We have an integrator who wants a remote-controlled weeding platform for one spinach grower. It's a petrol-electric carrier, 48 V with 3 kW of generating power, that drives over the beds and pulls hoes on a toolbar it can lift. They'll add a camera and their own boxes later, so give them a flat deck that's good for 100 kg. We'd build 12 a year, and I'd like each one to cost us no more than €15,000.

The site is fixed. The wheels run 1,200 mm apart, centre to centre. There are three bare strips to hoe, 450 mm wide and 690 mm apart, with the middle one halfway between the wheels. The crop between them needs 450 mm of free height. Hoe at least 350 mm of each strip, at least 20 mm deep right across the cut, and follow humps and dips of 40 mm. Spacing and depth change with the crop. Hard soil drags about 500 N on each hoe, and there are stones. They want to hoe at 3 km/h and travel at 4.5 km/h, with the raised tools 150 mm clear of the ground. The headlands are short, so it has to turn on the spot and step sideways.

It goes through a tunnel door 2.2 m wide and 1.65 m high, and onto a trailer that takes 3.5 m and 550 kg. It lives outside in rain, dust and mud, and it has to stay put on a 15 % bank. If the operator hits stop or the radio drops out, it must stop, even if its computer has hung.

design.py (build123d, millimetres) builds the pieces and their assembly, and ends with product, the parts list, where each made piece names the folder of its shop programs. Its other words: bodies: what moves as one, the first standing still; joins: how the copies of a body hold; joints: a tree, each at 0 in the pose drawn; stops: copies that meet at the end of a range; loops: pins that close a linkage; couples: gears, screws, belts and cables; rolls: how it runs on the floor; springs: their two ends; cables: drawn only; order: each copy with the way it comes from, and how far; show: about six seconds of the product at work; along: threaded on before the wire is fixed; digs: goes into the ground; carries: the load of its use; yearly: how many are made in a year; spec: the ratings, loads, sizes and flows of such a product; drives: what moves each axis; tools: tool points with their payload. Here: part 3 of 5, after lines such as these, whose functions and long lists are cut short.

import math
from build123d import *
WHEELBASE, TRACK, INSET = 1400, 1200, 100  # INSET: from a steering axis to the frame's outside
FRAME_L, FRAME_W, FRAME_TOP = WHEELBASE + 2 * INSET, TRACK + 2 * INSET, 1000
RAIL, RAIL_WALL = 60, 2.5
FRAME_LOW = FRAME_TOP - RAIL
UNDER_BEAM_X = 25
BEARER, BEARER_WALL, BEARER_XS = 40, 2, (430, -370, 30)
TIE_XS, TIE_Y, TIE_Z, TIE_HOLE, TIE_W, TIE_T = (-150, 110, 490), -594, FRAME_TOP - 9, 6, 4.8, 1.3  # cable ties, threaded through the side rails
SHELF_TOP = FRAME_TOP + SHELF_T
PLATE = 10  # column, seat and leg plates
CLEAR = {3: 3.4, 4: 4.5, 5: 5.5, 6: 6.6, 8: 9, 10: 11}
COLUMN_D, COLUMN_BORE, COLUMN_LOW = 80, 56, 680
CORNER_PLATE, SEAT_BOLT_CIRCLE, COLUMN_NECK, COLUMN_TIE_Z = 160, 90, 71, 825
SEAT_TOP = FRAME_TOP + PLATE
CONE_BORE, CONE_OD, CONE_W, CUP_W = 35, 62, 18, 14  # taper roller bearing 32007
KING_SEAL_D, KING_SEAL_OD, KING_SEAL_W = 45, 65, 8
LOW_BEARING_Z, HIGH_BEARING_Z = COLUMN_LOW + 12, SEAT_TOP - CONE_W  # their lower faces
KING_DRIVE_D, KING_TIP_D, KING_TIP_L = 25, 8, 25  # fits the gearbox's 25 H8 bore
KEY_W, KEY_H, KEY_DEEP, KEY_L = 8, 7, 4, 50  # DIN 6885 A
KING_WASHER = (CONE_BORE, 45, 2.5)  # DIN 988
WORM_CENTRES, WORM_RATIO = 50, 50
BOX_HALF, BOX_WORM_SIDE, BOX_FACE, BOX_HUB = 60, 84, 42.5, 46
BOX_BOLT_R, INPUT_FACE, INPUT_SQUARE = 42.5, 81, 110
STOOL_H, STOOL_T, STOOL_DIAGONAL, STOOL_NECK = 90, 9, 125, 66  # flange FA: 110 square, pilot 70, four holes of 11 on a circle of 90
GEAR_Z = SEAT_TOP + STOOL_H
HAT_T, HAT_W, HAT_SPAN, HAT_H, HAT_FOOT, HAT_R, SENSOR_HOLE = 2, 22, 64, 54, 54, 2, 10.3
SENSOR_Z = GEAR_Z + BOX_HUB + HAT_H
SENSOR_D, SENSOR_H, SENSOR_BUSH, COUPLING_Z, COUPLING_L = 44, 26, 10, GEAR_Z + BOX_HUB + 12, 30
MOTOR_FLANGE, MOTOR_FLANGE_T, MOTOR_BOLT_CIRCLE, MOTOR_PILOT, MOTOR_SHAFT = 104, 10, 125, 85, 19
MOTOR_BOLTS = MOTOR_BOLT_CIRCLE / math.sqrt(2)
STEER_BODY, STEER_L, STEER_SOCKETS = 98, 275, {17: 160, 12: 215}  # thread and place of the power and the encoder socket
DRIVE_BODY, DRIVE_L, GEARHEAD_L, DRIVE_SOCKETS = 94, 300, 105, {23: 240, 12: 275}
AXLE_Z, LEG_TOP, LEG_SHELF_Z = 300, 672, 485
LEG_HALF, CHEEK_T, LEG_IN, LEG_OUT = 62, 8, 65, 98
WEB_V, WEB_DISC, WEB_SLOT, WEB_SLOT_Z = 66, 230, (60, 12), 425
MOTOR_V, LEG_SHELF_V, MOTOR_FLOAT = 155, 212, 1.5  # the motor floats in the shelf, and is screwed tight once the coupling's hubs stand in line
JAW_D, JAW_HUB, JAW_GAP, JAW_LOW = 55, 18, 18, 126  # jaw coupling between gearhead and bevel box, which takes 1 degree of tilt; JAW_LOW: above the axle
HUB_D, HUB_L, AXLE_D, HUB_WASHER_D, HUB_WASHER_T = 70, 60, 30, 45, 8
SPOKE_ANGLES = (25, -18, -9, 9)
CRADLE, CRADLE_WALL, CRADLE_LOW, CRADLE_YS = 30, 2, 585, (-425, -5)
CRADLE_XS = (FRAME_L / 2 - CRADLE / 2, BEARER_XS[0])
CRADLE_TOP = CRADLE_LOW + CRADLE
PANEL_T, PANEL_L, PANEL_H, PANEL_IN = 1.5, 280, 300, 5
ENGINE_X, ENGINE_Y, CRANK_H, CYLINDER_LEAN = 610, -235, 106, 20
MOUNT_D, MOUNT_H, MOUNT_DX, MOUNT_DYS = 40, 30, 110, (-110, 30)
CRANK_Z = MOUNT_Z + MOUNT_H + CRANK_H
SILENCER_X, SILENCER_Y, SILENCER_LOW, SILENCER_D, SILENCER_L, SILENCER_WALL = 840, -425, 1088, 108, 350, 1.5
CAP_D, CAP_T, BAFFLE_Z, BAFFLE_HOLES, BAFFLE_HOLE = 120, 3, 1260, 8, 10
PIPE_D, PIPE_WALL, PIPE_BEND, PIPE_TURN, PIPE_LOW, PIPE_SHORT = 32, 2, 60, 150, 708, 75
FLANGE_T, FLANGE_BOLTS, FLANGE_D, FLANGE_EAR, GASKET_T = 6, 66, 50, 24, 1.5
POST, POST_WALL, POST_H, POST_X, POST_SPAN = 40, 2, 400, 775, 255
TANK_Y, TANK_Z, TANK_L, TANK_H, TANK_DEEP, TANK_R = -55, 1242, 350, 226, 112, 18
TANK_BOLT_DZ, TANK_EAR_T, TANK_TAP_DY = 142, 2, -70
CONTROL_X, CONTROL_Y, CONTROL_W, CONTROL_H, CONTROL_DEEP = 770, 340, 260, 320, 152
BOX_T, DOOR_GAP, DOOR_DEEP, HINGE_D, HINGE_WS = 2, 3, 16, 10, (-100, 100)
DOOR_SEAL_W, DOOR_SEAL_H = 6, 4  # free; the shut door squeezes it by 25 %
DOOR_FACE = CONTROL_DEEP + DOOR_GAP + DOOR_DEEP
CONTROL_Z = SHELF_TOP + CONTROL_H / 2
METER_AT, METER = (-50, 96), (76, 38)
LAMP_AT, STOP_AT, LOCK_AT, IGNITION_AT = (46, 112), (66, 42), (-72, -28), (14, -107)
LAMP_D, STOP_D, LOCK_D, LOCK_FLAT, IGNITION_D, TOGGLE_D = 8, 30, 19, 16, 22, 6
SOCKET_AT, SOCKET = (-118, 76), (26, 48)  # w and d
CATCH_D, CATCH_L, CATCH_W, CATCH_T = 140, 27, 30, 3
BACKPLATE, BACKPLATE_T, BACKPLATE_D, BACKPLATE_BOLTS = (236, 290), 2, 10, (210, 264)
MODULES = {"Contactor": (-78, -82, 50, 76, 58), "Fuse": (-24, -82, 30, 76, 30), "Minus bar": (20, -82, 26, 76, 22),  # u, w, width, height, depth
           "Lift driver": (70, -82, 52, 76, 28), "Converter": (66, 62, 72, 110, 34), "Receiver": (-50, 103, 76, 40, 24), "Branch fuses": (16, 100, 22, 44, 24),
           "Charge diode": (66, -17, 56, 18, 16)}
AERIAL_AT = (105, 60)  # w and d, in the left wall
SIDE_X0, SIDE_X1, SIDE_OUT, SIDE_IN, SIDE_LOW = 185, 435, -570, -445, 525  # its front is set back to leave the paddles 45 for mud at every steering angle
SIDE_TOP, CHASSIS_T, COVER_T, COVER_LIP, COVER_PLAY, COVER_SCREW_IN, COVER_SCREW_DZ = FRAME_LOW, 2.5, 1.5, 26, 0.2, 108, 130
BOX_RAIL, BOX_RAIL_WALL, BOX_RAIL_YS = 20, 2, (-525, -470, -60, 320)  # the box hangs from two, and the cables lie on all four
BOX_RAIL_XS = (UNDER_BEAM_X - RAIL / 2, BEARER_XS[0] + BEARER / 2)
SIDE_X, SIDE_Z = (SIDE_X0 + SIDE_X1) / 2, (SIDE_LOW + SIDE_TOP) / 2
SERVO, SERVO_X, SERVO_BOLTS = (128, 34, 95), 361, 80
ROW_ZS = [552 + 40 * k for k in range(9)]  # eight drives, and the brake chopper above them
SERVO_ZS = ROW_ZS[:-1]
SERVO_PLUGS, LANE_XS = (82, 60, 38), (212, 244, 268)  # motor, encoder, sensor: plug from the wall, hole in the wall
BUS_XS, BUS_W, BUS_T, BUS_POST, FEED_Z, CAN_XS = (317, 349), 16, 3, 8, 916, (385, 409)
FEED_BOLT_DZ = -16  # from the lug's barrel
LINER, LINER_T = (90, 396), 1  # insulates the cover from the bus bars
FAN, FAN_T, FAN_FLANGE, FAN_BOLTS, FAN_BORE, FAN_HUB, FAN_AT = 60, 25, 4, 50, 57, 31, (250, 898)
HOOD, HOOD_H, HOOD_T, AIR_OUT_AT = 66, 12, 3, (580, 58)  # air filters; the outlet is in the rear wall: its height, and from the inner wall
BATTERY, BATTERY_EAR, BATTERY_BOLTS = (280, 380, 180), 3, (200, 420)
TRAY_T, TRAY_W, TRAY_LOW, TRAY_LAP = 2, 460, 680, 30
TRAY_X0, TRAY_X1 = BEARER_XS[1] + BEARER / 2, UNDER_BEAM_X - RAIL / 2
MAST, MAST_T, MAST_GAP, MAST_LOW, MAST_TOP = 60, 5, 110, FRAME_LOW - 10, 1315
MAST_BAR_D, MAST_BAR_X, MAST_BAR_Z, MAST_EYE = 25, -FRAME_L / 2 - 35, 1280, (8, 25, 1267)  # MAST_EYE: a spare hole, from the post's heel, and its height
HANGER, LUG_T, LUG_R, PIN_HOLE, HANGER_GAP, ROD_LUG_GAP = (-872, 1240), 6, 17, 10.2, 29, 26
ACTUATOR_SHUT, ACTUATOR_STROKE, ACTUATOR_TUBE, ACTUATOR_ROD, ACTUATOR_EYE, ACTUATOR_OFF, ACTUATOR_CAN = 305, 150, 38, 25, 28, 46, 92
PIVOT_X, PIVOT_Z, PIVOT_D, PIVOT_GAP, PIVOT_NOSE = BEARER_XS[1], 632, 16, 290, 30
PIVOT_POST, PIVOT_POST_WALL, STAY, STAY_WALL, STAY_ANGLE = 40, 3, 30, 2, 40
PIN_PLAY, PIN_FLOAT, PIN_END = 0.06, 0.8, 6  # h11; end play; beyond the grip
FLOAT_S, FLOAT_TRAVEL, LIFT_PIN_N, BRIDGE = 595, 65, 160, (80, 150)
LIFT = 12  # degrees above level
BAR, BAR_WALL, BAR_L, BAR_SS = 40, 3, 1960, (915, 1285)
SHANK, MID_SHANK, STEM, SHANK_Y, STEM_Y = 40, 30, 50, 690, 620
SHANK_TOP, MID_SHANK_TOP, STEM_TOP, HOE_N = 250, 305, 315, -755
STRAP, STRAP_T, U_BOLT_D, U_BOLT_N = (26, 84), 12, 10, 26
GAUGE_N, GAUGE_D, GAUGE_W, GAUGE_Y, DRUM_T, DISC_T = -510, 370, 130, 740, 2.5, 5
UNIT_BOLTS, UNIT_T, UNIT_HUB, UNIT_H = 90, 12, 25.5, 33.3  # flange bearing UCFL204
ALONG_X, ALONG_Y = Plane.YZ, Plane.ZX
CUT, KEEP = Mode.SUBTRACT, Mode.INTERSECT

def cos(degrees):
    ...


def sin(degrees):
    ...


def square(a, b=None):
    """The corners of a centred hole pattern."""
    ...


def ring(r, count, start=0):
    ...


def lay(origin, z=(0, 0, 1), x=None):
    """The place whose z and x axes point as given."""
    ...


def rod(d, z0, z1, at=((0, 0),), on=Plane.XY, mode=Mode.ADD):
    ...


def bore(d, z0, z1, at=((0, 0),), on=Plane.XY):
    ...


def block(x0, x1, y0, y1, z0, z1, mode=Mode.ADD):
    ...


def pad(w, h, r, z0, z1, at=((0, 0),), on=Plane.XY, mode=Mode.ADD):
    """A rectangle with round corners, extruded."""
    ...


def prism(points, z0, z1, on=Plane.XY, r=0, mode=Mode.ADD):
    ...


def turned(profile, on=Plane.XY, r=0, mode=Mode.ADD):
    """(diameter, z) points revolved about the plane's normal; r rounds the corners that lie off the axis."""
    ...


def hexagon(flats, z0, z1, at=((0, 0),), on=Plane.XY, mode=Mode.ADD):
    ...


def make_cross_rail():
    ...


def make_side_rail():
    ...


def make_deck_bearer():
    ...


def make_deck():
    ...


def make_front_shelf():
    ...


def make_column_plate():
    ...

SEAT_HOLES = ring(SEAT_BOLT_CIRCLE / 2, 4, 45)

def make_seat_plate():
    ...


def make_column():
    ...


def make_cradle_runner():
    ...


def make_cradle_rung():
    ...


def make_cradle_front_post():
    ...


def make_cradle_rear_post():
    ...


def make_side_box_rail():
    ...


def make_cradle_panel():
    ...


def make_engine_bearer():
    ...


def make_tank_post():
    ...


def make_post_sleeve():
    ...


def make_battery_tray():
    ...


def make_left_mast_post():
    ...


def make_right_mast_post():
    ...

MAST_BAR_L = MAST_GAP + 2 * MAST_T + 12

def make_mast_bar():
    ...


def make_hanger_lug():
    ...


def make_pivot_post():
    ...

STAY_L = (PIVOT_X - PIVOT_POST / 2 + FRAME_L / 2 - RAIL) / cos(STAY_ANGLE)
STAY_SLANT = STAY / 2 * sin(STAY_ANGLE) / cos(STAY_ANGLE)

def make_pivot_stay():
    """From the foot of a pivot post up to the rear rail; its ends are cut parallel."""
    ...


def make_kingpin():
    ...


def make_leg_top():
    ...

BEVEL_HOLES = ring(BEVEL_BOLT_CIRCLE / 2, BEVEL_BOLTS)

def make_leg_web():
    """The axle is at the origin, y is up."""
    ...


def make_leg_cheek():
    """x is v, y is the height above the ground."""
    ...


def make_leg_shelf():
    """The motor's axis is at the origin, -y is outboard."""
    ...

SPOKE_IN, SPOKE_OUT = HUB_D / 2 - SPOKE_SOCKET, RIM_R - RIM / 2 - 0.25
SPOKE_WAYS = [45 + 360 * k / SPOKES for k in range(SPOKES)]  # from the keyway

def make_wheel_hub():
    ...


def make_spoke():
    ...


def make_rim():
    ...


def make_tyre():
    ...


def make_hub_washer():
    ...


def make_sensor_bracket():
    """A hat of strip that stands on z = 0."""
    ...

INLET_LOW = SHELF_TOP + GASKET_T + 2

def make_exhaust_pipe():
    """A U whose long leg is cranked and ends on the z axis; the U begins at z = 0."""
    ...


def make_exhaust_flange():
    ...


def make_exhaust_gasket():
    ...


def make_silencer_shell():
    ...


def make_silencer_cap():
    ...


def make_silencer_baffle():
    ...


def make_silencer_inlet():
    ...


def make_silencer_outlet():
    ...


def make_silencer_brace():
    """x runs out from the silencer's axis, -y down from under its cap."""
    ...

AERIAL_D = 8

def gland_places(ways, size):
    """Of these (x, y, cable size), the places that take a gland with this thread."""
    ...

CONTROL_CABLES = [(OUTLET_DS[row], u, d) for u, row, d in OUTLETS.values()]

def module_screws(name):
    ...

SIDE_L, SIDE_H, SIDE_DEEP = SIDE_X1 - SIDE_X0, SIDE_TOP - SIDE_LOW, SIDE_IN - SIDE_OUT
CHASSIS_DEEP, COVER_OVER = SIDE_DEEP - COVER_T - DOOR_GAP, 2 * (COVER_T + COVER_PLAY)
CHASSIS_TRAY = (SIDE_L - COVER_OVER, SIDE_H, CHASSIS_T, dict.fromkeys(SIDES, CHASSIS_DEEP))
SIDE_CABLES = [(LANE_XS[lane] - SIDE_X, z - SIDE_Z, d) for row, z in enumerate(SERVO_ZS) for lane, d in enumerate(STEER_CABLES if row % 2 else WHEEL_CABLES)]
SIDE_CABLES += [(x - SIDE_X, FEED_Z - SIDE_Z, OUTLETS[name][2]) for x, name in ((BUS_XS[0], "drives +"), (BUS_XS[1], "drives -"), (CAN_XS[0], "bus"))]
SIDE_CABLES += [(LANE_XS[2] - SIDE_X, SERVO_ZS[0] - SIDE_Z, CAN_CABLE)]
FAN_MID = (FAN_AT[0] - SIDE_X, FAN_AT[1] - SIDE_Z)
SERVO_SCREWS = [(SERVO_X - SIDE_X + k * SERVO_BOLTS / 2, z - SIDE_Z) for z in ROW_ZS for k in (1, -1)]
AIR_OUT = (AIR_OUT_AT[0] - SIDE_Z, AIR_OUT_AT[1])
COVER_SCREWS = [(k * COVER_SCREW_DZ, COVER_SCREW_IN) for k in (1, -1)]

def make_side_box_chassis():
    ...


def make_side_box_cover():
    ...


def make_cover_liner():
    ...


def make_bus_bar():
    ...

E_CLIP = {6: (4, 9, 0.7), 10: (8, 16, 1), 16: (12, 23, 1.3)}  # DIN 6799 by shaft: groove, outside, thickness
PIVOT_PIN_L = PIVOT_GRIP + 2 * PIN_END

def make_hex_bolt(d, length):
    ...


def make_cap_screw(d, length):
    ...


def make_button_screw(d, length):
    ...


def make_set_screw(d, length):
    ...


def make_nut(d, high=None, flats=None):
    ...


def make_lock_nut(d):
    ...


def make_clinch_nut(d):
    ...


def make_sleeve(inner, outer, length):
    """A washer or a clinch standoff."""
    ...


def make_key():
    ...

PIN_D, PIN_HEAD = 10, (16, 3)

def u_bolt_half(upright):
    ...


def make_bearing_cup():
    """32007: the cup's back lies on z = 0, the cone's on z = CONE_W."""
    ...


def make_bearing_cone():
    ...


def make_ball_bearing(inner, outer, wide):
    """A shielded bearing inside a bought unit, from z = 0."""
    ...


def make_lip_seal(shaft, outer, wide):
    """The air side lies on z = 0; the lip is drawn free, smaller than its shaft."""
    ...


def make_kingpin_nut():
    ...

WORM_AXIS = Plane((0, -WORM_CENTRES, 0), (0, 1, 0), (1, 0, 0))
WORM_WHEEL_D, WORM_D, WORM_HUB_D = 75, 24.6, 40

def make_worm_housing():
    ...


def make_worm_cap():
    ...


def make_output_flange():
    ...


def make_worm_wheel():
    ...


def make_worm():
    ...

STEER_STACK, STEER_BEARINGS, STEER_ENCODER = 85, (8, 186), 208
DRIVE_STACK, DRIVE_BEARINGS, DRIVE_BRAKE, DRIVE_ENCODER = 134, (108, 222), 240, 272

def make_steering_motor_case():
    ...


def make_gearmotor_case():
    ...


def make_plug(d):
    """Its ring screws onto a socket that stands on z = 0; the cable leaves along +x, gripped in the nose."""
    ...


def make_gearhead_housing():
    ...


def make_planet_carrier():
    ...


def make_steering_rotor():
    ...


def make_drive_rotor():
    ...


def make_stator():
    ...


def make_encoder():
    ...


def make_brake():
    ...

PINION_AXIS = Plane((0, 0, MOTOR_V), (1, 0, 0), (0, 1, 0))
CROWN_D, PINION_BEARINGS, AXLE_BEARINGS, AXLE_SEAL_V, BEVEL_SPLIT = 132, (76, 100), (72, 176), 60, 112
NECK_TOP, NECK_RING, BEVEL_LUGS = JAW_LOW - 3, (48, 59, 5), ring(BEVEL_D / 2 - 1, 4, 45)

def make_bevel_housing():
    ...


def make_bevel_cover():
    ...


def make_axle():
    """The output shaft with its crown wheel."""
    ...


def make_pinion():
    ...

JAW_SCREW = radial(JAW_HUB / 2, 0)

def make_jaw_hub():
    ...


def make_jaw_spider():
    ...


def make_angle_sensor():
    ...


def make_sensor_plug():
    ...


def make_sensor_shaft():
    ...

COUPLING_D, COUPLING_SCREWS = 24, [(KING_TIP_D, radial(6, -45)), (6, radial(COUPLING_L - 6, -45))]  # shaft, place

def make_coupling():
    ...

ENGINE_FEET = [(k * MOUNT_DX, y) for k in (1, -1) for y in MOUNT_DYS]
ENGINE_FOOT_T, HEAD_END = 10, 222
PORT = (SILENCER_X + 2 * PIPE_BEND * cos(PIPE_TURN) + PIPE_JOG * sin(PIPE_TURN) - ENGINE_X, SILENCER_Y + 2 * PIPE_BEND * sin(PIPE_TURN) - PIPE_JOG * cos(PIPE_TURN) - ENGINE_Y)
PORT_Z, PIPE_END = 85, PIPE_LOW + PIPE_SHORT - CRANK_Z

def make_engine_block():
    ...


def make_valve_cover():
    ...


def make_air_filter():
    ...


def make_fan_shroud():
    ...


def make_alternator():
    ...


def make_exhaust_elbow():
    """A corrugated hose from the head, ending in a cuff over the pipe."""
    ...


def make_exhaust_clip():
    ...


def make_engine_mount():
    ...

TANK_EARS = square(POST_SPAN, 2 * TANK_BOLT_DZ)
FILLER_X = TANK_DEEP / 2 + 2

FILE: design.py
def make_fuel_tank():
    with BuildPart() as p:
        block(TANK_EAR_T, TANK_DEEP, -TANK_L / 2, TANK_L / 2, -TANK_H / 2, TANK_H / 2)
        fillet(p.edges(), TANK_R)
        pad(TANK_L - 6, TANK_H + 14, TANK_R, 0, TANK_EAR_T + 1, on=ALONG_X)  # seam
        pad(36, 60, 16, 0, TANK_EAR_T, [(y, z - math.copysign(14, z)) for y, z in TANK_EARS], ALONG_X)
        rod(56, TANK_H / 2 - 2, TANK_H / 2 + 12, [(FILLER_X, 0)])
        rod(14, -TANK_H / 2 - 16, 2 - TANK_H / 2, [(FILLER_X, TANK_TAP_DY)])  # tap
        with BuildPart(mode=CUT) as room:
            block(TANK_EAR_T + 1, TANK_DEEP - 1, 1 - TANK_L / 2, TANK_L / 2 - 1, 1 - TANK_H / 2, TANK_H / 2 - 1)
            fillet(room.edges(), TANK_R - 1)
        bore(50, TANK_H / 2 - 3, TANK_H / 2 + 12, [(FILLER_X, 0)])
        bore(6, -TANK_H / 2 - 16, 3 - TANK_H / 2, [(FILLER_X, TANK_TAP_DY)])
        bore(CLEAR[8], 0, TANK_EAR_T, TANK_EARS, ALONG_X)
    return p.part


def make_filler_cap():
    with BuildPart() as p:
        rod(100, 3, 22)
        fillet(p.edges().sort_by(Axis.Z)[-1], 4)
        bore(40, 3, 22, ring(65, 8))
        bore(56, 3, 12)
    return p.part


# ---------------------------------------------------------------- bought: electrics
BATTERY_POLES, BATTERY_DATA, POLE_H = [(90, 120), (90, 60)], (90, 25), 14  # minus and plus; the socket of its CAN lead
POLE_FUSE_DX, POLE_FUSE_T, POLE_FUSE_H = -40, 4, 30


def make_battery():
    w, long, h = BATTERY
    with BuildPart() as p:
        pad(w, long, 8, 0, h)
        pad(w - 40, BATTERY_BOLTS[1] + 26, 6, 0, BATTERY_EAR)
        rod(22, h, h + POLE_H, BATTERY_POLES)
        rod(15, h, h + POLE_H, [BATTERY_DATA])
        bore(8, h - 2, h + POLE_H, BATTERY_POLES[1:])
        for y in (-120, -30):
            block(-60, 60, y - 6, y + 6, h, h + 22)  # handles
            block(-48, 48, y - 6, y + 6, h, h + 14, CUT)
        bore(CLEAR[8], 0, BATTERY_EAR, square(*BATTERY_BOLTS))
    return p.part


def make_pole_fuse():
    with BuildPart() as p:
        pad(24 - POLE_FUSE_DX, 24, 6, 0, POLE_FUSE_T, [(POLE_FUSE_DX / 2, 0)])
        pad(22, 22, 3, 0, POLE_FUSE_H - 8, [(POLE_FUSE_DX, 0)])
        hexagon(13, 0, POLE_FUSE_H, [(POLE_FUSE_DX, 0)])
        bore(CLEAR[8], 0, POLE_FUSE_T)
    return p.part


def bus_module():
    """A finned case with two posts for the bus bars."""
    w, h, deep = SERVO
    pad(w, h, 2, 0, deep)
    for k in range(6):
        block(-w / 2 + 10, w / 2 - 10, h / 2 - 7, h / 2, 18 + 12 * k, 25 + 12 * k, CUT)
    rod(12, deep, deep + BUS_POST, [(x - SERVO_X, 0) for x in BUS_XS])
    bore(4, deep - 2, deep + BUS_POST, [(x - SERVO_X, 0) for x in BUS_XS])
    bore(4, 0, 10, ring(SERVO_BOLTS / 2, 2))


def make_servo_drive():
    w, h, deep = SERVO
    with BuildPart() as p:
        bus_module()
        pad(16, 20, 2, -w / 2 - 10, -w / 2, [(0, z - CHASSIS_T) for z in SERVO_PLUGS], ALONG_X)
        pad(16, 14, 2, deep, deep + 6, [(x - SERVO_X, 0) for x in CAN_XS])
    return p.part


def make_brake_chopper():
    with BuildPart() as p:
        bus_module()
    return p.part


def make_feed_lug():
    """Its palm lies on z = 0 and its barrel on the z axis."""
    with BuildPart() as p:
        pad(13, 13 - FEED_BOLT_DZ, 6, 0, 2, [(0, FEED_BOLT_DZ / 2)])
        rod(12, 0, 22)
        bore(9.2, 8, 22)
        bore(CLEAR[6], 0, 2, [(0, FEED_BOLT_DZ)])
    return p.part


def make_fan_frame():
    """It blows toward -z."""
    with BuildPart() as p:
        for z in (0, FAN_T - FAN_FLANGE):
            pad(FAN, FAN, 4, z, z + FAN_FLANGE)
        rod(FAN - 0.4, 0, FAN_T)
        bore(FAN_BORE, 0, FAN_T)
        rod(FAN_HUB, 0, 3)
        block(1 - FAN / 2, FAN / 2 - 1, -2, 2, 0, 3)
        block(-2, 2, 1 - FAN / 2, FAN / 2 - 1, 0, 3)
        rod(3, 3, FAN_T - 6)
        bore(4.3, 0, FAN_T, square(FAN_BOLTS))
    return p.part


def make_fan_rotor():
    with BuildPart() as p:
        rod(FAN_HUB, 3.1, FAN_T - 0.5)
        with Locations(*[Rot(0, 0, 360 * k / 7) * Pos((FAN_HUB + FAN_BORE) / 4 - 2, 0, FAN_T / 2 + 1.5) * Rot(55, 0, 0) for k in range(7)]):
            Box((FAN_BORE - FAN_HUB) / 2 + 1, 20, 1)
        bore(3.05, 3, FAN_T - 5.9)
    return p.part


def make_filter_hood():
    """Its louvres slope down, toward -y."""
    with BuildPart() as p:
        pad(HOOD, HOOD, 5, 0, HOOD_H)
        bore(FAN_BORE, 0, HOOD_H - HOOD_T)
        for y in range(-16, 17, 8):
            prism([(y, HOOD_H - HOOD_T), (y + 4, HOOD_H - HOOD_T), (y, HOOD_H), (y - 4, HOOD_H)], -19, 19, ALONG_X, mode=CUT)
        bore(8.5, HOOD_T, HOOD_H, square(FAN_BOLTS))
        bore(CLEAR[4], 0, HOOD_T, square(FAN_BOLTS))
    return p.part


def make_filter_mat():
    with BuildPart() as p:
        rod(FAN_BORE, 1, HOOD_H - HOOD_T)
    return p.part


TERMINAL_H = 10


def terminals(name):
    """Two terminals on a module's face, from its middle."""
    u, w, width, height, deep = MODULES[name]
    return [(k * width / 4, 0) if width > height else (0, k * height / 4) for k in (1, -1)]


def make_module(name):
    u, w, width, height, deep = MODULES[name]
    ears = [(a - u, b - w) for a, b in module_screws(name)]
    with BuildPart() as p:
        pad(width, height, 4, 0, deep)
        chamfer(p.edges().group_by(Axis.Z)[-1], 1.5)
        pad(2 * abs(ears[0][0]) + 14, 2 * abs(ears[0][1]) + 14, 4, 0, 3)
        if name in ("Contactor", "Fuse", "Minus bar"):
            hexagon(16, deep, deep + TERMINAL_H, terminals(name))
        else:
            pad(min(26, width - 4), 18, 2, deep, deep + TERMINAL_H, terminals(name))
        bore(CLEAR[4], 0, 3, ears)
    return p.part


def snap_body(w, h, deep, bezel):
    """A snap-in housing for the box's sheet, whose outer face is z = 0."""
    pad(w + 6, h + 6, 3, 0, bezel)
    pad(w - 0.2, h - 0.2, 2, -deep, 0)
    for k in (1, -1):
        prism([(k * (w / 2 - 1), -BOX_T - 0.1), (k * (w / 2 + 0.5), -BOX_T - 0.1), (k * (w / 2 - 1), -12)], -5, 5, Plane.XZ)


def make_meter():
    with BuildPart() as p:
        snap_body(*METER, 22, 3)
        pad(METER[0] - 14, METER[1] - 12, 1, 2, 3, mode=CUT)
    return p.part


def make_charging_socket():
    with BuildPart() as p:
        snap_body(SOCKET[1], SOCKET[0], 24, 2)
        pad(SOCKET[1] - 10, SOCKET[0] - 10, 3, -14, 2, mode=CUT)
    return p.part


def make_socket_cap():
    with BuildPart() as p:
        pad(SOCKET[1] + 2, SOCKET[0] + 2, 3, 2, 4)
        pad(SOCKET[1] - 9.2, SOCKET[0] - 9.2, 3.4, -4, 2)  # its lip is drawn free, larger than the socket's mouth
        pad(SOCKET[1] - 14, SOCKET[0] - 14, 1, -4, 2, mode=CUT)
    return p.part


def make_lamp():
    with BuildPart() as p:
        turned([(0, 4), (6, 4), (10, 1.5), (10, 0), (LAMP_D - 0.1, 0), (LAMP_D - 0.1, -BOX_T - 0.1), (LAMP_D + 0.7, -BOX_T - 0.1), (LAMP_D - 1, -7), (LAMP_D - 1, -20), (0, -20)])
    return p.part


def make_aerial():
    with BuildPart() as p:
        turned([(0, 48), (8, 47), (12, 8), (18, 5), (18, 0), (AERIAL_D, 0), (AERIAL_D, -12), (0, -12)])
    return p.part


def make_toggle():
    with BuildPart() as p:
        block(-4, 4, -6.5, 6.5, -BOX_T - 14, -BOX_T)
        rod(TOGGLE_D, -BOX_T, 6)
        rod(3.4, 5, 16)
    return p.part


def make_key_switch():
    with BuildPart() as p:
        turned([(0, 12), (26, 12), (30, 8), (30, 0), (IGNITION_D, 0), (IGNITION_D, -26), (0, -26)])
        pad(22, 30, 8, -1.5, 1.5, [(0, 26)], ALONG_X)  # the key
    return p.part


STOP_BODY, STOP_POLES = (56, 66, 56), [(0, 18), (0, -18)]


def make_stop_switch():
    """A DC disconnect switch: its threaded neck passes the door."""
    with BuildPart() as p:
        pad(*STOP_BODY[:2], 6, -BOX_T - STOP_BODY[2], -BOX_T)
        rod(STOP_D, -BOX_T, 10)
        rod(10, 10, 34)
        hexagon(16, -BOX_T - STOP_BODY[2] - TERMINAL_H, -BOX_T - STOP_BODY[2], STOP_POLES)
    return p.part


def make_stop_knob():
    with BuildPart() as p:
        turned([(0, 20), (40, 20), (40, 52), (74, 52), (76, 72), (50, 80), (0, 81)], r=4)
        bore(10, 20, 34)
    return p.part


LOCK_L, CAM_L = DOOR_FACE - CATCH_D, 42


def make_lock_barrel():
    with BuildPart() as p:
        rod(LOCK_D, -LOCK_L + 0.3, 0)
        block(-LOCK_D, LOCK_D, -LOCK_FLAT / 2, LOCK_FLAT / 2, -LOCK_L, 0, KEEP)
        turned([(0, 0), (28, 0), (28, 3), (24, 6), (0, 6)])
        bore(13.1, -LOCK_L, 6)
        bore(16.2, 3, 6)
    return p.part


def make_lock_plug():
    with BuildPart() as p:
        rod(13, -LOCK_L, 3.1)
        rod(16, 3.1, 7)
        block(-3.5, 3.5, -3.5, 3.5, -LOCK_L - 1.8, -LOCK_L)
        rod(6, -LOCK_L - 7, -LOCK_L)
        block(-1, 1, -5, 5, 3, 7, CUT)
    return p.part


def make_lock_cam():
    """Drawn locked: it points to -x."""
    with BuildPart() as p:
        pad(CAM_L + 8, 16, 7, -LOCK_L - 2, -LOCK_L, [(4 - CAM_L / 2, 0)])
        block(-3.55, 3.55, -3.55, 3.55, -LOCK_L - 2, -LOCK_L, CUT)
    return p.part


def make_edge_seal(w, h, t):
    """On the rim of a tray of this size and thickness."""
    with BuildPart() as p:
        pad(w, h, 1, 0, DOOR_SEAL_H)
        pad(w - 2 * t, h - 2 * t, 1, -5, 0)
        pad(w - 2 * DOOR_SEAL_W, h - 2 * DOOR_SEAL_W, 1, -5, DOOR_SEAL_H, mode=CUT)
    return p.part


HINGE_PIN, KNUCKLE, HINGE_PLAY = 6, 21, 0.3


def make_hinge_pin_half():
    """Its pin passes through the other half, and takes a clip above it."""
    groove, outside, t = E_CLIP[HINGE_PIN]
    a, b, end = KNUCKLE + HINGE_PLAY, KNUCKLE + HINGE_PLAY + t + 0.05, KNUCKLE + 3.5
    with BuildPart() as p:
        turned([(0, -25), (6, -25), (HINGE_D, -KNUCKLE), (HINGE_D, 0), (HINGE_PIN, 0), (HINGE_PIN, a), (groove, a), (groove, b), (HINGE_PIN, b), (HINGE_PIN, end - 1), (HINGE_PIN - 2, end), (0, end)])
        block(-HINGE_D / 2, -3.3, 0, HINGE_D, -KNUCKLE, 0)  # weld flange
    return p.part


def make_hinge_cap_half():
    with BuildPart() as p:
        rod(HINGE_D, 0, KNUCKLE)
        bore(HINGE_PIN + 0.2, 0, KNUCKLE)
        block(-HINGE_D / 2, -3.3, -HINGE_D, 0, 0, KNUCKLE)  # weld flange
    return p.part


def make_cable_tie(w, h):
    """Round a tube and the cables beside it: w by h inside, from the origin."""
    with BuildPart() as p:
        block(-TIE_T, w + TIE_T, -TIE_T, h + TIE_T, -TIE_W / 2, TIE_W / 2)
        block(0, w, 0, h, -TIE_W, TIE_W, CUT)
        block(0, 8, -7, -1, -4, 4)
    return p.part


TIE_BIGHT = (43, 11.5)  # room for the wheel motor's cables beside the column: its middle, and its radius


def make_column_tie():
    middle, r = TIE_BIGHT
    a = math.degrees(math.acos((COLUMN_D / 2 - r) / middle))
    with BuildPart() as p:
        with BuildSketch():
            for t, mode in ((TIE_T, Mode.ADD), (0, CUT)):
                side = [((COLUMN_D / 2 + t) * cos(a), (COLUMN_D / 2 + t) * sin(a)), (middle + (r + t) * cos(a), (r + t) * sin(a))]
                Circle(COLUMN_D / 2 + t, mode=mode)
                Polygon(*[(x, -y) for x, y in side], *side[::-1], align=None, mode=mode)
                with Locations((middle, 0)):
                    Circle(r + t, mode=mode)
        extrude(amount=TIE_W / 2, both=True)
        block(middle + r + 1, middle + r + 7, -4, 4, -4, 4)
    return p.part


# ---------------------------------------------------------------- bought: lift actuator (upper pin on the origin along y, rod toward +z, motor at -x)
GEAR_CASE, ACTUATOR_GLAND = (18, 63), (34, 40)


def make_actuator_housing():
    with BuildPart() as p:
        pad(ACTUATOR_OFF + 52, 52, 25, *GEAR_CASE, [(-ACTUATOR_OFF / 2, 0)])
        block(-ACTUATOR_EYE / 2, ACTUATOR_EYE / 2, -ACTUATOR_EYE / 2, ACTUATOR_EYE / 2, 0, GEAR_CASE[0])
        rod(ACTUATOR_EYE, -ACTUATOR_EYE / 2, ACTUATOR_EYE / 2, on=ALONG_Y)
        rod(ACTUATOR_OFF - 4, GEAR_CASE[1], GEAR_CASE[1] + ACTUATOR_CAN, [(-ACTUATOR_OFF, 0)])
        rod(10, ACTUATOR_GLAND[0], 0, [(ACTUATOR_GLAND[1], -ACTUATOR_OFF)], ALONG_Y)
        bore(PIN_HOLE, -ACTUATOR_EYE, ACTUATOR_EYE, on=ALONG_Y)
    return p.part


def make_actuator_tube():
    with BuildPart() as p:
        rod(ACTUATOR_TUBE, GEAR_CASE[1], ACTUATOR_SHUT - 22)
        rod(ACTUATOR_TUBE + 3, ACTUATOR_SHUT - 36, ACTUATOR_SHUT - 22)
        bore(ACTUATOR_ROD + 0.2, GEAR_CASE[1], ACTUATOR_SHUT)
    return p.part


def make_actuator_rod():
    with BuildPart() as p:
        rod(ACTUATOR_ROD, GEAR_CASE[1], ACTUATOR_SHUT + ACTUATOR_ROD / 2)
        chamfer(p.edges().sort_by(Axis.Z)[-1], 2)
        bore(PIN_HOLE, -ACTUATOR_ROD, ACTUATOR_ROD, [(ACTUATOR_SHUT, 0)], ALONG_Y)
    return p.part


# ---------------------------------------------------------------- places
X, Y, UP, BACK, RIGHT, DOWN = (1, 0, 0), (0, 1, 0), (0, 0, 1), (-1, 0, 0), (0, -1, 0), (0, 0, -1)
FLIP = Rot(180, 0, 0)


def high(z):
    return Pos(0, 0, z)


def beam(origin, way):
    """A level tube, with its vent underneath."""
    return lay(origin, way, Vector(UP).cross(Vector(way)))


def spot(place, *point):
    return [round(v, 3) for v in (place * Pos(*point)).position]


def toward(place, way):
    return [round(b - a, 4) for a, b in zip(place.position, (place * Pos(*way)).position)]


def each(places, *offsets):
    return [place * offset for place in places for offset in offsets]


def on(points, z, turn=Rot()):
    return [Pos(x, y, z) * turn for x, y in points]


def copies(places, piece):
    return [place * piece for place in places]


CORNERS = [(1, -1), (1, 1), (-1, -1), (-1, 1)]
POSTS = [Pos(i * WHEELBASE / 2, j * TRACK / 2) for i, j in CORNERS]
LEGS = [post * Rot(0, 0, 90 + 90 * j) for post, (i, j) in zip(POSTS, CORNERS)]  # -y is outboard
HEADS = [post * Rot(0, 0, a) for post, a in zip(POSTS, (0, 90, 270, 180))]  # the frame's corner lies toward +x, -y
GEARS = [post * high(GEAR_Z) * Rot(90 + 90 * j, 90 - 90 * i, 0) for post, (i, j) in zip(POSTS, CORNERS)]
WORMS = each(GEARS, WORM_AXIS.location * Rot(0, 0, 90))
STEERS = each(GEARS, lay((-INPUT_FACE, -WORM_CENTRES, 0), BACK, UP))
HATS = each(POSTS, high(GEAR_Z + BOX_HUB) * Rot(0, 0, 45))
SENSORS = [post * high(SENSOR_Z) * Rot(0, 0, 90 + 90 * i) for post, (i, j) in zip(POSTS, CORNERS)]
AXLES = each(LEGS, lay((0, 0, AXLE_Z), RIGHT))
PINIONS = each(AXLES, PINION_AXIS.location)
DRIVES = each(LEGS, Pos(0, -MOTOR_V, LEG_SHELF_Z))
JAW_HUBS = each(PINIONS, high(JAW_LOW), high(JAW_LOW + 2 * JAW_HUB + JAW_GAP) * FLIP)
STEER_FACE, DRIVE_FACE = WORM_CENTRES + STEER_BODY / 2, MOTOR_V - DRIVE_BODY / 2  # with the sockets, from the steering axis
STEER_PLUGS = {d: [post * lay((-i * (INPUT_FACE + at), j * STEER_FACE, GEAR_Z), (0, j, 0), DOWN) for post, (i, j) in zip(POSTS, CORNERS)] for d, at in STEER_SOCKETS.items()}
DRIVE_PLUGS = {d: [post * lay((0, j * DRIVE_FACE, LEG_SHELF_Z + at), (0, -j, 0), (i, 0, 0)) for post, (i, j) in zip(POSTS, CORNERS)] for d, at in DRIVE_SOCKETS.items()}
WHEELS = [axle * Rot(0, 0, angle - SPOKE_WAYS[0]) for axle, angle in zip(AXLES, SPOKE_ANGLES)]
ENGINE, SILENCER = Pos(ENGINE_X, ENGINE_Y, CRANK_Z), Pos(SILENCER_X, SILENCER_Y)
TANK, TRAY = Pos(POST_X + POST / 2, TANK_Y, TANK_Z), Pos((TRAY_X0 + TRAY_X1) / 2, 0, TRAY_LOW)
CONTROL, SIDE = lay((CONTROL_X, CONTROL_Y, CONTROL_Z), X), lay((SIDE_X, SIDE_IN, SIDE_Z), RIGHT)
DOOR, MODULE_D = CONTROL * high(DOOR_FACE), BACKPLATE_D + BACKPLATE_T
LOCK, AERIAL = DOOR * Pos(LOCK_AT), CONTROL * lay((CONTROL_W / 2, *AERIAL_AT), X)
HINGES = [CONTROL * lay((CONTROL_W / 2 + HINGE_D / 2, w, CONTROL_DEEP + DOOR_GAP / 2), Y) for w in HINGE_WS]
BUS_D = CHASSIS_T + SERVO[2] + BUS_POST
FLANGE_HOLES = ring(FLANGE_BOLTS / 2, 2, 90)

FAN_PLACE, PACK = SIDE * Pos(*FAN_MID, CHASSIS_T + FAN_T) * FLIP, TRAY * high(TRAY_T)
HOODS = [SIDE * Pos(FAN_MID) * Rot(0, 180, 0), SIDE * lay((-CHASSIS_TRAY[0] / 2, *AIR_OUT), BACK, UP)]
POLE_FUSE = PACK * Pos(*BATTERY_POLES[1], BATTERY[2] + POLE_H)
FEEDS = [SIDE * lay((x - SIDE_X, FEED_Z - SIDE_Z, BUS_D), DOWN, BACK) for x in BUS_XS]


def glands(size):
    """The outside of the wall at each gland with this thread, and the wall's thickness: the side box's, then the control box's."""
    return ([(SIDE * Pos(x, y) * FLIP, CHASSIS_T) for x, y in gland_places(SIDE_CABLES, size)]
            + [(CONTROL * lay((u, -CONTROL_H / 2, d), RIGHT), BOX_T) for d, u in gland_places(CONTROL_CABLES, size)])


def toolbar(angle):
    return Pos(PIVOT_X, 0, PIVOT_Z) * Rot(0, angle, 0)


def actuator_reach(angle):
    """From the actuator's upper pin to its lower one, with the toolbar hanging on the float's nut."""
    return Vector(spot(toolbar(angle), -FLOAT_S, 0, LIFT_PIN_N)) - Vector(HANGER[0], 0, HANGER[1])


def lift_angle(length):
    """Of the toolbar, with the actuator's pins this far apart."""
    hanger, lug = Vector(HANGER[0] - PIVOT_X, HANGER[1] - PIVOT_Z), Vector(-FLOAT_S, LIFT_PIN_N)
    return lug.get_angle(hanger) - math.degrees(math.acos((hanger.length ** 2 + lug.length ** 2 - length ** 2) / (2 * hanger.length * lug.length)))


TOOLBAR = toolbar(LIFT)
FLOAT, PIVOT = TOOLBAR * Pos(-FLOAT_S, 0), lay((PIVOT_X, -PIVOT_PIN_L / 2, PIVOT_Z), Y)
PIVOT_YS = [j * (PIVOT_GAP + PIVOT_POST) / 2 for j in (-1, 1)]
STAY_WAY = Vector(-cos(STAY_ANGLE), 0, sin(STAY_ANGLE))
STAY_TOP = Vector(RAIL - FRAME_L / 2, 0, FRAME_TOP - RAIL / 2)
ACTUATOR = lay((HANGER[0], 0, HANGER[1]), actuator_reach(LIFT).normalized(), actuator_reach(LIFT).cross(Vector(Y)).normalized())
UPRIGHTS = [(SHANK, BAR_SS[1], -SHANK_Y), (SHANK, BAR_SS[1], SHANK_Y), (MID_SHANK, BAR_SS[1], 0), (STEM, BAR_SS[0], -STEM_Y), (STEM, BAR_SS[0], STEM_Y)]
FEET = [TOOLBAR * Pos(-s - (BAR + size) / 2, y) for size, s, y in UPRIGHTS]
HOES = each(FEET[:3], high(HOE_N))
TRIPS = [(hoe * lay((0, -size / 2, 0), RIGHT), size) for hoe, (size, s, y) in zip(HOES, UPRIGHTS)]  # the right face of each shank, from the hoe up
U_BOLTS = [TOOLBAR * Pos(-s - BAR / 2 - size, y, k * U_BOLT_N) for size, s, y in UPRIGHTS for k in (1, -1)]
STRAPS = [TOOLBAR * lay((BAR / 2 - s, y + k * u_bolt_half(size), 0), X) for size, s, y in UPRIGHTS for k in (1, -1)]
GAUGES = [TOOLBAR * lay((-BAR_SS[0] - (BAR + STEM) / 2, 0, GAUGE_N), (0, j, 0), UP) for j in (-1, 1)]
UNITS = (high(STEM_Y + STEM / 2), high(STEM_Y - STEM / 2) * FLIP)
UNIT_HOLES, UNIT_FACE = ring(UNIT_BOLTS / 2, 2), STEM_Y - STEM / 2 - UNIT_T
PINS = [(HANGER_GAP + 2 * LUG_T, lay((HANGER[0], -HANGER_GAP / 2 - LUG_T, HANGER[1]), RIGHT)), (ROD_LUG_GAP + 2 * LUG_T, FLOAT * lay((0, -ROD_LUG_GAP / 2 - LUG_T, LIFT_PIN_N), RIGHT))]
CLIPS = [place * high(-grip - PIN_FLOAT - E_CLIP[PIN_D][2]) for grip, place in PINS]
TIE_ROOM, BEAM_TIE_SS, BAR_TIE_Y, STEM_TIE_N = 5, (330, 800), -440, -360  # the ties of the speed sensor's lead

if __name__ == "__main__":
    cross_rail, lug, bearing_6204, stator, encoder, key = make_cross_rail(), make_hanger_lug(), make_ball_bearing(20, 47, 14), make_stator(), make_encoder(), make_key()
    nut_m8, motor_screw, screw_m4, screw_m5, bolt_m8 = make_lock_nut(8), make_cap_screw(6, 20), make_button_screw(4, 10), make_button_screw(5, 8), make_hex_bolt(8, 20)
    assembly = Compound(children=[
        *copies([beam((i * (FRAME_L - RAIL) / 2, -FRAME_W / 2, FRAME_TOP - RAIL / 2), Y) for i in (1, -1)], cross_rail),  # Cross rail
        beam((UNDER_BEAM_X, -FRAME_W / 2, FRAME_LOW - RAIL / 2), Y) * cross_rail,  # Cross rail-3
        *copies([beam((RAIL - FRAME_L / 2, j * (FRAME_W - RAIL) / 2, FRAME_TOP - RAIL / 2), X) for j in (-1, 1)], make_side_rail()),  # Side rail
        *copies([beam((x, RAIL - FRAME_W / 2, FRAME_TOP - BEARER / 2), Y) for x in BEARER_XS], make_deck_bearer()),  # Deck bearer
        high(FRAME_TOP) * make_deck(),  # Deck-1
        high(FRAME_TOP) * make_front_shelf(),  # Front shelf-1
        *copies(each(HEADS, high(FRAME_LOW - PLATE)), make_column_plate()),  # Column plate
        *copies(each(POSTS, high(COLUMN_LOW)), make_column()),  # Column
        *copies(each(HEADS, high(FRAME_TOP)), make_seat_plate()),  # Seat plate
        *copies([beam((CRADLE_XS[1] - CRADLE / 2, y, CRADLE_LOW + CRADLE / 2), X) for y in CRADLE_YS], make_cradle_runner()),  # Cradle runner
        *copies([beam((x, CRADLE_YS[0] + CRADLE / 2, CRADLE_LOW + CRADLE / 2), Y) for x in CRADLE_XS], make_cradle_rung()),  # Cradle rung
        *copies([Pos(CRADLE_XS[0], y, CRADLE_TOP) * Rot(0, 0, 180) for y in CRADLE_YS], make_cradle_front_post()),  # Cradle front post
        *copies([Pos(CRADLE_XS[1], y, CRADLE_TOP) * Rot(0, 0, 180) for y in CRADLE_YS], make_cradle_rear_post()),  # Cradle rear post
        lay((CRADLE_XS[0] - CRADLE / 2 - PANEL_L, CRADLE_YS[0] - CRADLE / 2 + PANEL_IN + PANEL_T, CRADLE_TOP), RIGHT) * make_cradle_panel(),  # Cradle panel-1
        *copies([Pos(ENGINE_X + k * MOUNT_DX, ENGINE_Y, CRADLE_TOP) for k in (1, -1)], make_engine_bearer()),  # Engine bearer
        *copies([beam((BOX_RAIL_XS[0], y, SIDE_TOP + BOX_RAIL / 2), X) for y in BOX_RAIL_YS], make_side_box_rail()),  # Side box rail
        *copies([Pos(POST_X, TANK_Y + k * POST_SPAN / 2, SHELF_TOP) for k in (1, -1)], make_tank_post()),  # Tank post
        *copies(each([TANK * ALONG_X.location], *on(TANK_EARS, -POST)), make_post_sleeve()),  # Post sleeve
        TRAY * make_battery_tray(),  # Battery tray-1
        Pos(-FRAME_L / 2, MAST_GAP / 2, MAST_LOW) * Rot(0, 0, 90) * make_left_mast_post(),  # Left mast post-1
        Pos(-FRAME_L / 2, -MAST_GAP / 2, MAST_LOW) * Rot(0, 0, 180) * make_right_mast_post(),  # Right mast post-1
        lay((MAST_BAR_X, -MAST_BAR_L / 2, MAST_BAR_Z), Y) * make_mast_bar(),  # Mast bar-1
        *copies([lay((MAST_BAR_X, y, MAST_BAR_Z), RIGHT) for y in (HANGER_GAP / 2 + LUG_T, -HANGER_GAP / 2)], lug),  # Hanger lug
        *copies([Pos(PIVOT_X, y, PIVOT_Z - PIVOT_NOSE) for y in PIVOT_YS], make_pivot_post()),  # Pivot post
        *copies([Pos(0, y) * lay(STAY_TOP - STAY_WAY * (STAY_L + STAY_SLANT), STAY_WAY, Vector(Y).cross(STAY_WAY)) for y in PIVOT_YS], make_pivot_stay()),  # Pivot stay
        *copies([lay((x, j * FRAME_W / 2, FRAME_LOW), (-j, 0, 0), (0, -j, 0)) for j in (-1, 1) for x in TIE_XS], make_cable_tie(FRAME_W / 2 + TIE_Y, TIE_Z - TIE_T / 2 - FRAME_LOW)),  # Cable tie
        *copies([post * high(COLUMN_TIE_Z) * Rot(0, 0, 90 + 90 * i) for post, (i, j) in zip(POSTS, CORNERS)], make_column_tie()),  # Column tie

        *copies(each(LEGS, high(LOW_BEARING_Z + CONE_W) * FLIP, high(HIGH_BEARING_Z)), make_bearing_cup()),  # Kingpin bearing cup
        *copies(each(LEGS, high(LOW_BEARING_Z + CONE_W) * FLIP, high(HIGH_BEARING_Z)), make_bearing_cone()),  # Kingpin bearing cone
        *copies(each(LEGS, high(COLUMN_LOW)), make_lip_seal(KING_SEAL_D, KING_SEAL_OD, KING_SEAL_W)),  # Kingpin seal
        *copies(LEGS, make_kingpin()),  # Kingpin
        *copies(each(LEGS, high(SEAT_TOP)), make_sleeve(*KING_WASHER)),  # Kingpin washer
        *copies(each(LEGS, high(SEAT_TOP + KING_WASHER[2])), make_kingpin_nut()),  # Kingpin nut
        *copies(each(LEGS, lay((KING_DRIVE_D / 2 - KEY_DEEP, 0, GEAR_Z), X, UP)), key),  # Kingpin key
        *copies(each(LEGS, high(LEG_TOP - PLATE)), make_leg_top()),  # Leg top
        *copies(each(AXLES, high(WEB_V)), make_leg_web()),  # Leg web
        *copies(each(LEGS, *[lay((x, 0, 0), BACK, RIGHT) for x in (LEG_HALF + CHEEK_T, -LEG_HALF)]), make_leg_cheek()),  # Leg cheek
        *copies(each(DRIVES, high(-PLATE)), make_leg_shelf()),  # Leg shelf

        *copies(GEARS, make_worm_housing()),  # Worm housing
        *copies(each(POSTS, high(GEAR_Z)), make_output_flange()),  # Output flange
        *copies(WORMS, make_worm_cap()),  # Worm cap
        *copies(WORMS, make_worm()),  # Worm
        *copies(each(LEGS, high(GEAR_Z)), make_worm_wheel()),  # Worm wheel
        *copies(each(GEARS, high(20), high(-35)), make_ball_bearing(WORM_HUB_D, 68, 15)),  # Worm wheel bearing
        *copies(each(GEARS, high(BOX_HUB - 1) * FLIP, high(1 - BOX_HUB)), make_lip_seal(WORM_HUB_D, 62, 7)),  # Worm wheel seal
        *copies(each(WORMS, high(-62)), make_ball_bearing(30, 55, 13)),  # Worm input bearing
        *copies(each(WORMS, high(38)), bearing_6204),  # Worm end bearing
        *copies(each(WORMS, high(-74)), make_lip_seal(30, 47, 7)),  # Worm seal
        *copies(each(POSTS, *on(SEAT_HOLES, SEAT_TOP + STOOL_T)), make_hex_bolt(10, 20)),  # Flange bolt
        *copies(STEERS, make_steering_motor_case()),  # Steering motor case
        *copies(each(STEERS, high(STEER_STACK)), stator),  # Steering stator
        *copies(STEERS, make_steering_rotor()),  # Steering rotor
        *copies(each(STEERS, *map(high, STEER_BEARINGS)), bearing_6204),  # Steering motor bearing
        *copies(each(STEERS, high(STEER_ENCODER)), encoder),  # Steering encoder
        *copies(each(STEERS, *on(square(MOTOR_BOLTS), MOTOR_FLANGE_T)), motor_screw),  # Steering motor screw
        *copies(STEER_PLUGS[17], make_plug(17)),  # Steering motor plug
        *copies(STEER_PLUGS[12], make_plug(12)),  # Steering encoder plug
        *copies(HATS, make_sensor_bracket()),  # Sensor bracket
        *copies(each(HATS, *on(ring(BOX_BOLT_R, 2), HAT_T)), make_cap_screw(8, 12)),  # Bracket screw
        *copies(SENSORS, make_angle_sensor()),  # Angle sensor
        *copies(SENSORS, make_sensor_shaft()),  # Sensor shaft
        *copies(each(SENSORS, lay((SENSOR_D / 2, 0, SENSOR_H / 2), X)), make_sensor_plug()),  # Sensor plug
        *copies(each(HATS, high(HAT_H - HAT_T - 5)), make_nut(SENSOR_BUSH, 5)),  # Sensor nut
        *copies(each(POSTS, high(COUPLING_Z)), make_coupling()),  # Sensor coupling
        *copies(each(POSTS, *[high(COUPLING_Z) * screw.location * high(d / 2 + 8) for d, screw in COUPLING_SCREWS]), make_set_screw(4, 8)),  # Coupling screw

        *copies(DRIVES, make_gearmotor_case()),  # Wheel motor case
        *copies(each(DRIVES, high(DRIVE_STACK)), stator),  # Wheel stator
        *copies(DRIVES, make_drive_rotor()),  # Wheel rotor
        *copies(each(DRIVES, *map(high, (6, 36, *DRIVE_BEARINGS))), bearing_6204),  # Gearmotor bearing
        *copies(each(DRIVES, high(DRIVE_BRAKE)), make_brake()),  # Wheel brake
        *copies(each(DRIVES, high(DRIVE_ENCODER)), encoder),  # Wheel encoder
        *copies(DRIVES, make_gearhead_housing()),  # Gearhead housing
        *copies(DRIVES, make_planet_carrier()),  # Planet carrier
        *copies(each(DRIVES, *on(square(MOTOR_BOLTS), MOTOR_FLANGE_T)), motor_screw),  # Gearmotor screw
        *copies(DRIVE_PLUGS[23], make_plug(23)),  # Wheel motor plug
        *copies(DRIVE_PLUGS[12], make_plug(12)),  # Wheel encoder plug
        *copies(JAW_HUBS, make_jaw_hub()),  # Jaw hub
        *copies(each(PINIONS, high(JAW_LOW + JAW_HUB)), make_jaw_spider()),  # Jaw spider
        *copies(each(JAW_HUBS, JAW_SCREW.location * high(MOTOR_SHAFT / 2 + 2.5 + 12)), make_set_screw(5, 12)),  # Jaw screw
        *copies(AXLES, make_bevel_housing()),  # Bevel housing
        *copies(AXLES, make_bevel_cover()),  # Bevel cover
        *copies(WHEELS, make_axle()),  # Axle
        *copies(PINIONS, make_pinion()),  # Pinion
        *copies(each(AXLES, high(AXLE_BEARINGS[0])), make_ball_bearing(35, 72, 17)),  # Axle bearing
        *copies(each(AXLES, high(AXLE_BEARINGS[1])), bearing_6204),  # Axle end bearing
        *copies(each(AXLES, high(AXLE_SEAL_V)), make_lip_seal(35, 52, 7)),  # Axle seal
        *copies(each(PINIONS, *map(high, PINION_BEARINGS)), make_ball_bearing(25, 47, 12)),  # Pinion bearing
        *copies(each(PINIONS, high(NECK_TOP) * FLIP), make_lip_seal(25, 40, 7)),  # Pinion seal
        *copies(each(PINIONS, high(NECK_TOP - NECK_RING[2])), make_sleeve(*NECK_RING)),  # Neck ring
        *copies(each(AXLES, *on(BEVEL_HOLES, WEB_V, FLIP)), make_button_screw(8, 25)),  # Bevel box screw
        *copies(WHEELS, make_wheel_hub()),  # Wheel hub
        *copies(each(WHEELS, *[Rot(0, 0, way) * lay((SPOKE_IN, 0, 0), X) for way in SPOKE_WAYS]), make_spoke()),  # Spoke
        *copies(WHEELS, make_rim()),  # Rim
        *copies(WHEELS, make_tyre()),  # Tyre
        *copies(each(WHEELS, lay((AXLE_D / 2 - KEY_DEEP, 0, 1), X, UP)), key),  # Axle key
        *copies(each(WHEELS, high(-HUB_L / 2 - HUB_WASHER_T)), make_hub_washer()),  # Hub washer
        *copies(each(WHEELS, high(-HUB_L / 2 - HUB_WASHER_T) * FLIP), make_hex_bolt(10, 25)),  # Hub bolt

        ENGINE * make_engine_block(),  # Engine block-1
        ENGINE * make_valve_cover(),  # Valve cover-1
        ENGINE * make_air_filter(),  # Air filter-1
        ENGINE * make_fan_shroud(),  # Fan shroud-1
        ENGINE * make_alternator(),  # Alternator-1
        ENGINE * make_exhaust_elbow(),  # Exhaust elbow-1
        ENGINE * Pos(*PORT, PIPE_END - 11) * Rot(0, 0, -90) * make_exhaust_clip(),  # Exhaust clip-1
        *copies(each([ENGINE], *on(ENGINE_FEET, -CRANK_H - MOUNT_H)), make_engine_mount()),  # Engine mount
        *copies(each([ENGINE], *on(ENGINE_FEET, ENGINE_FOOT_T - CRANK_H)), bolt_m8),  # Engine bolt
        *copies(each([ENGINE], *on(ENGINE_FEET, CRADLE_TOP - CRANK_Z, FLIP)), nut_m8),  # Mount nut
        SILENCER * high(PIPE_LOW) * Rot(0, 0, PIPE_TURN) * make_exhaust_pipe(),  # Exhaust pipe-1
        *copies(each([SILENCER], high(FRAME_TOP - GASKET_T - FLANGE_T), high(SHELF_TOP + GASKET_T)), make_exhaust_flange()),  # Exhaust flange
        *copies(each([SILENCER], high(FRAME_TOP - GASKET_T), high(SHELF_TOP)), make_exhaust_gasket()),  # Exhaust gasket
        SILENCER * high(INLET_LOW) * make_silencer_inlet(),  # Silencer inlet-1
        SILENCER * high(SILENCER_LOW) * make_silencer_shell(),  # Silencer shell-1
        *copies(each([SILENCER], high(SILENCER_LOW - CAP_T), high(SILENCER_LOW + SILENCER_L)), make_silencer_cap()),  # Silencer cap
        SILENCER * high(BAFFLE_Z) * make_silencer_baffle(),  # Silencer baffle-1
        SILENCER * high(SILENCER_LOW + SILENCER_L + CAP_T) * make_silencer_outlet(),  # Silencer outlet-1
        *copies([SILENCER * Rot(0, 0, a) * lay((0, CAP_T / 2, SILENCER_LOW - CAP_T), RIGHT) for a in (35, 215)], make_silencer_brace()),  # Silencer brace
        *copies(each([SILENCER], *on(FLANGE_HOLES, FRAME_TOP - GASKET_T - FLANGE_T, FLIP)), make_hex_bolt(8, 30)),  # Exhaust bolt
        *copies(each([SILENCER], *on(FLANGE_HOLES, SHELF_TOP + GASKET_T + FLANGE_T)), make_nut(8)),  # Exhaust nut
        TANK * make_fuel_tank(),  # Fuel tank-1
        TANK * Pos(FILLER_X, 0, TANK_H / 2) * make_filler_cap(),  # Filler cap-1
        *copies(each([TANK * ALONG_X.location], *on(TANK_EARS, TANK_EAR_T)), make_hex_bolt(8, 55)),  # Tank bolt
        *copies(each([TANK * ALONG_X.location], *on(TANK_EARS, -POST, FLIP)), nut_m8),  # Tank nut

        PACK * make_battery(),  # Battery-1
        POLE_FUSE * make_pole_fuse(),  # Pole fuse-1
        POLE_FUSE * high(POLE_FUSE_T) * make_hex_bolt(8, 16),  # Pole bolt-1
        *copies(each([TRAY], *on(square(*BATTERY_BOLTS), TRAY_T + BATTERY_EAR)), make_hex_bolt(8, 16)),  # Battery bolt
        *copies(each([TRAY], *on(square(*BATTERY_BOLTS), 0, FLIP)), nut_m8),  # Battery nut
        SIDE * make_side_box_chassis(),  # Side box chassis-1
        SIDE * high(SIDE_DEEP) * make_side_box_cover(),  # Side box cover-1
        SIDE * high(CHASSIS_DEEP) * make_edge_seal(*CHASSIS_TRAY[:3]),  # Cover seal-1
        SIDE * Pos(sum(BUS_XS) / 2 - SIDE_X, 0, SIDE_DEEP - COVER_T - LINER_T) * make_cover_liner(),  # Cover liner-1
        *copies([SIDE * lay((k * (CHASSIS_TRAY[0] / 2 - CHASSIS_T), y, z), (-k, 0, 0)) for k in (1, -1) for y, z in COVER_SCREWS], make_clinch_nut(5)),  # Cover nut
        *copies([SIDE * lay((k * SIDE_L / 2, y, z), (k, 0, 0)) for k in (1, -1) for y, z in COVER_SCREWS], screw_m5),  # Cover screw
        *copies([SIDE * Pos(SERVO_X - SIDE_X, z - SIDE_Z, CHASSIS_T) for z in SERVO_ZS], make_servo_drive()),  # Servo drive
        SIDE * Pos(SERVO_X - SIDE_X, ROW_ZS[-1] - SIDE_Z, CHASSIS_T) * make_brake_chopper(),  # Brake chopper-1
        *copies(each([SIDE], *on(SERVO_SCREWS, 0, FLIP)), screw_m4),  # Servo screw
        *copies([SIDE * Pos(x - SIDE_X, 0, BUS_D) for x in BUS_XS], make_bus_bar()),  # Bus bar
        *copies([SIDE * Pos(x - SIDE_X, z - SIDE_Z, BUS_D + BUS_T) for x in BUS_XS for z in ROW_ZS], screw_m4),  # Bus screw
        *copies(FEEDS, make_feed_lug()),  # Feed lug
        *copies(each(FEEDS, Pos(0, FEED_BOLT_DZ, -BUS_T) * FLIP), make_hex_bolt(6, 16)),  # Feed bolt
        *copies(each(FEEDS, Pos(0, FEED_BOLT_DZ, 2)), make_lock_nut(6)),  # Feed nut
        FAN_PLACE * make_fan_frame(),  # Fan frame-1
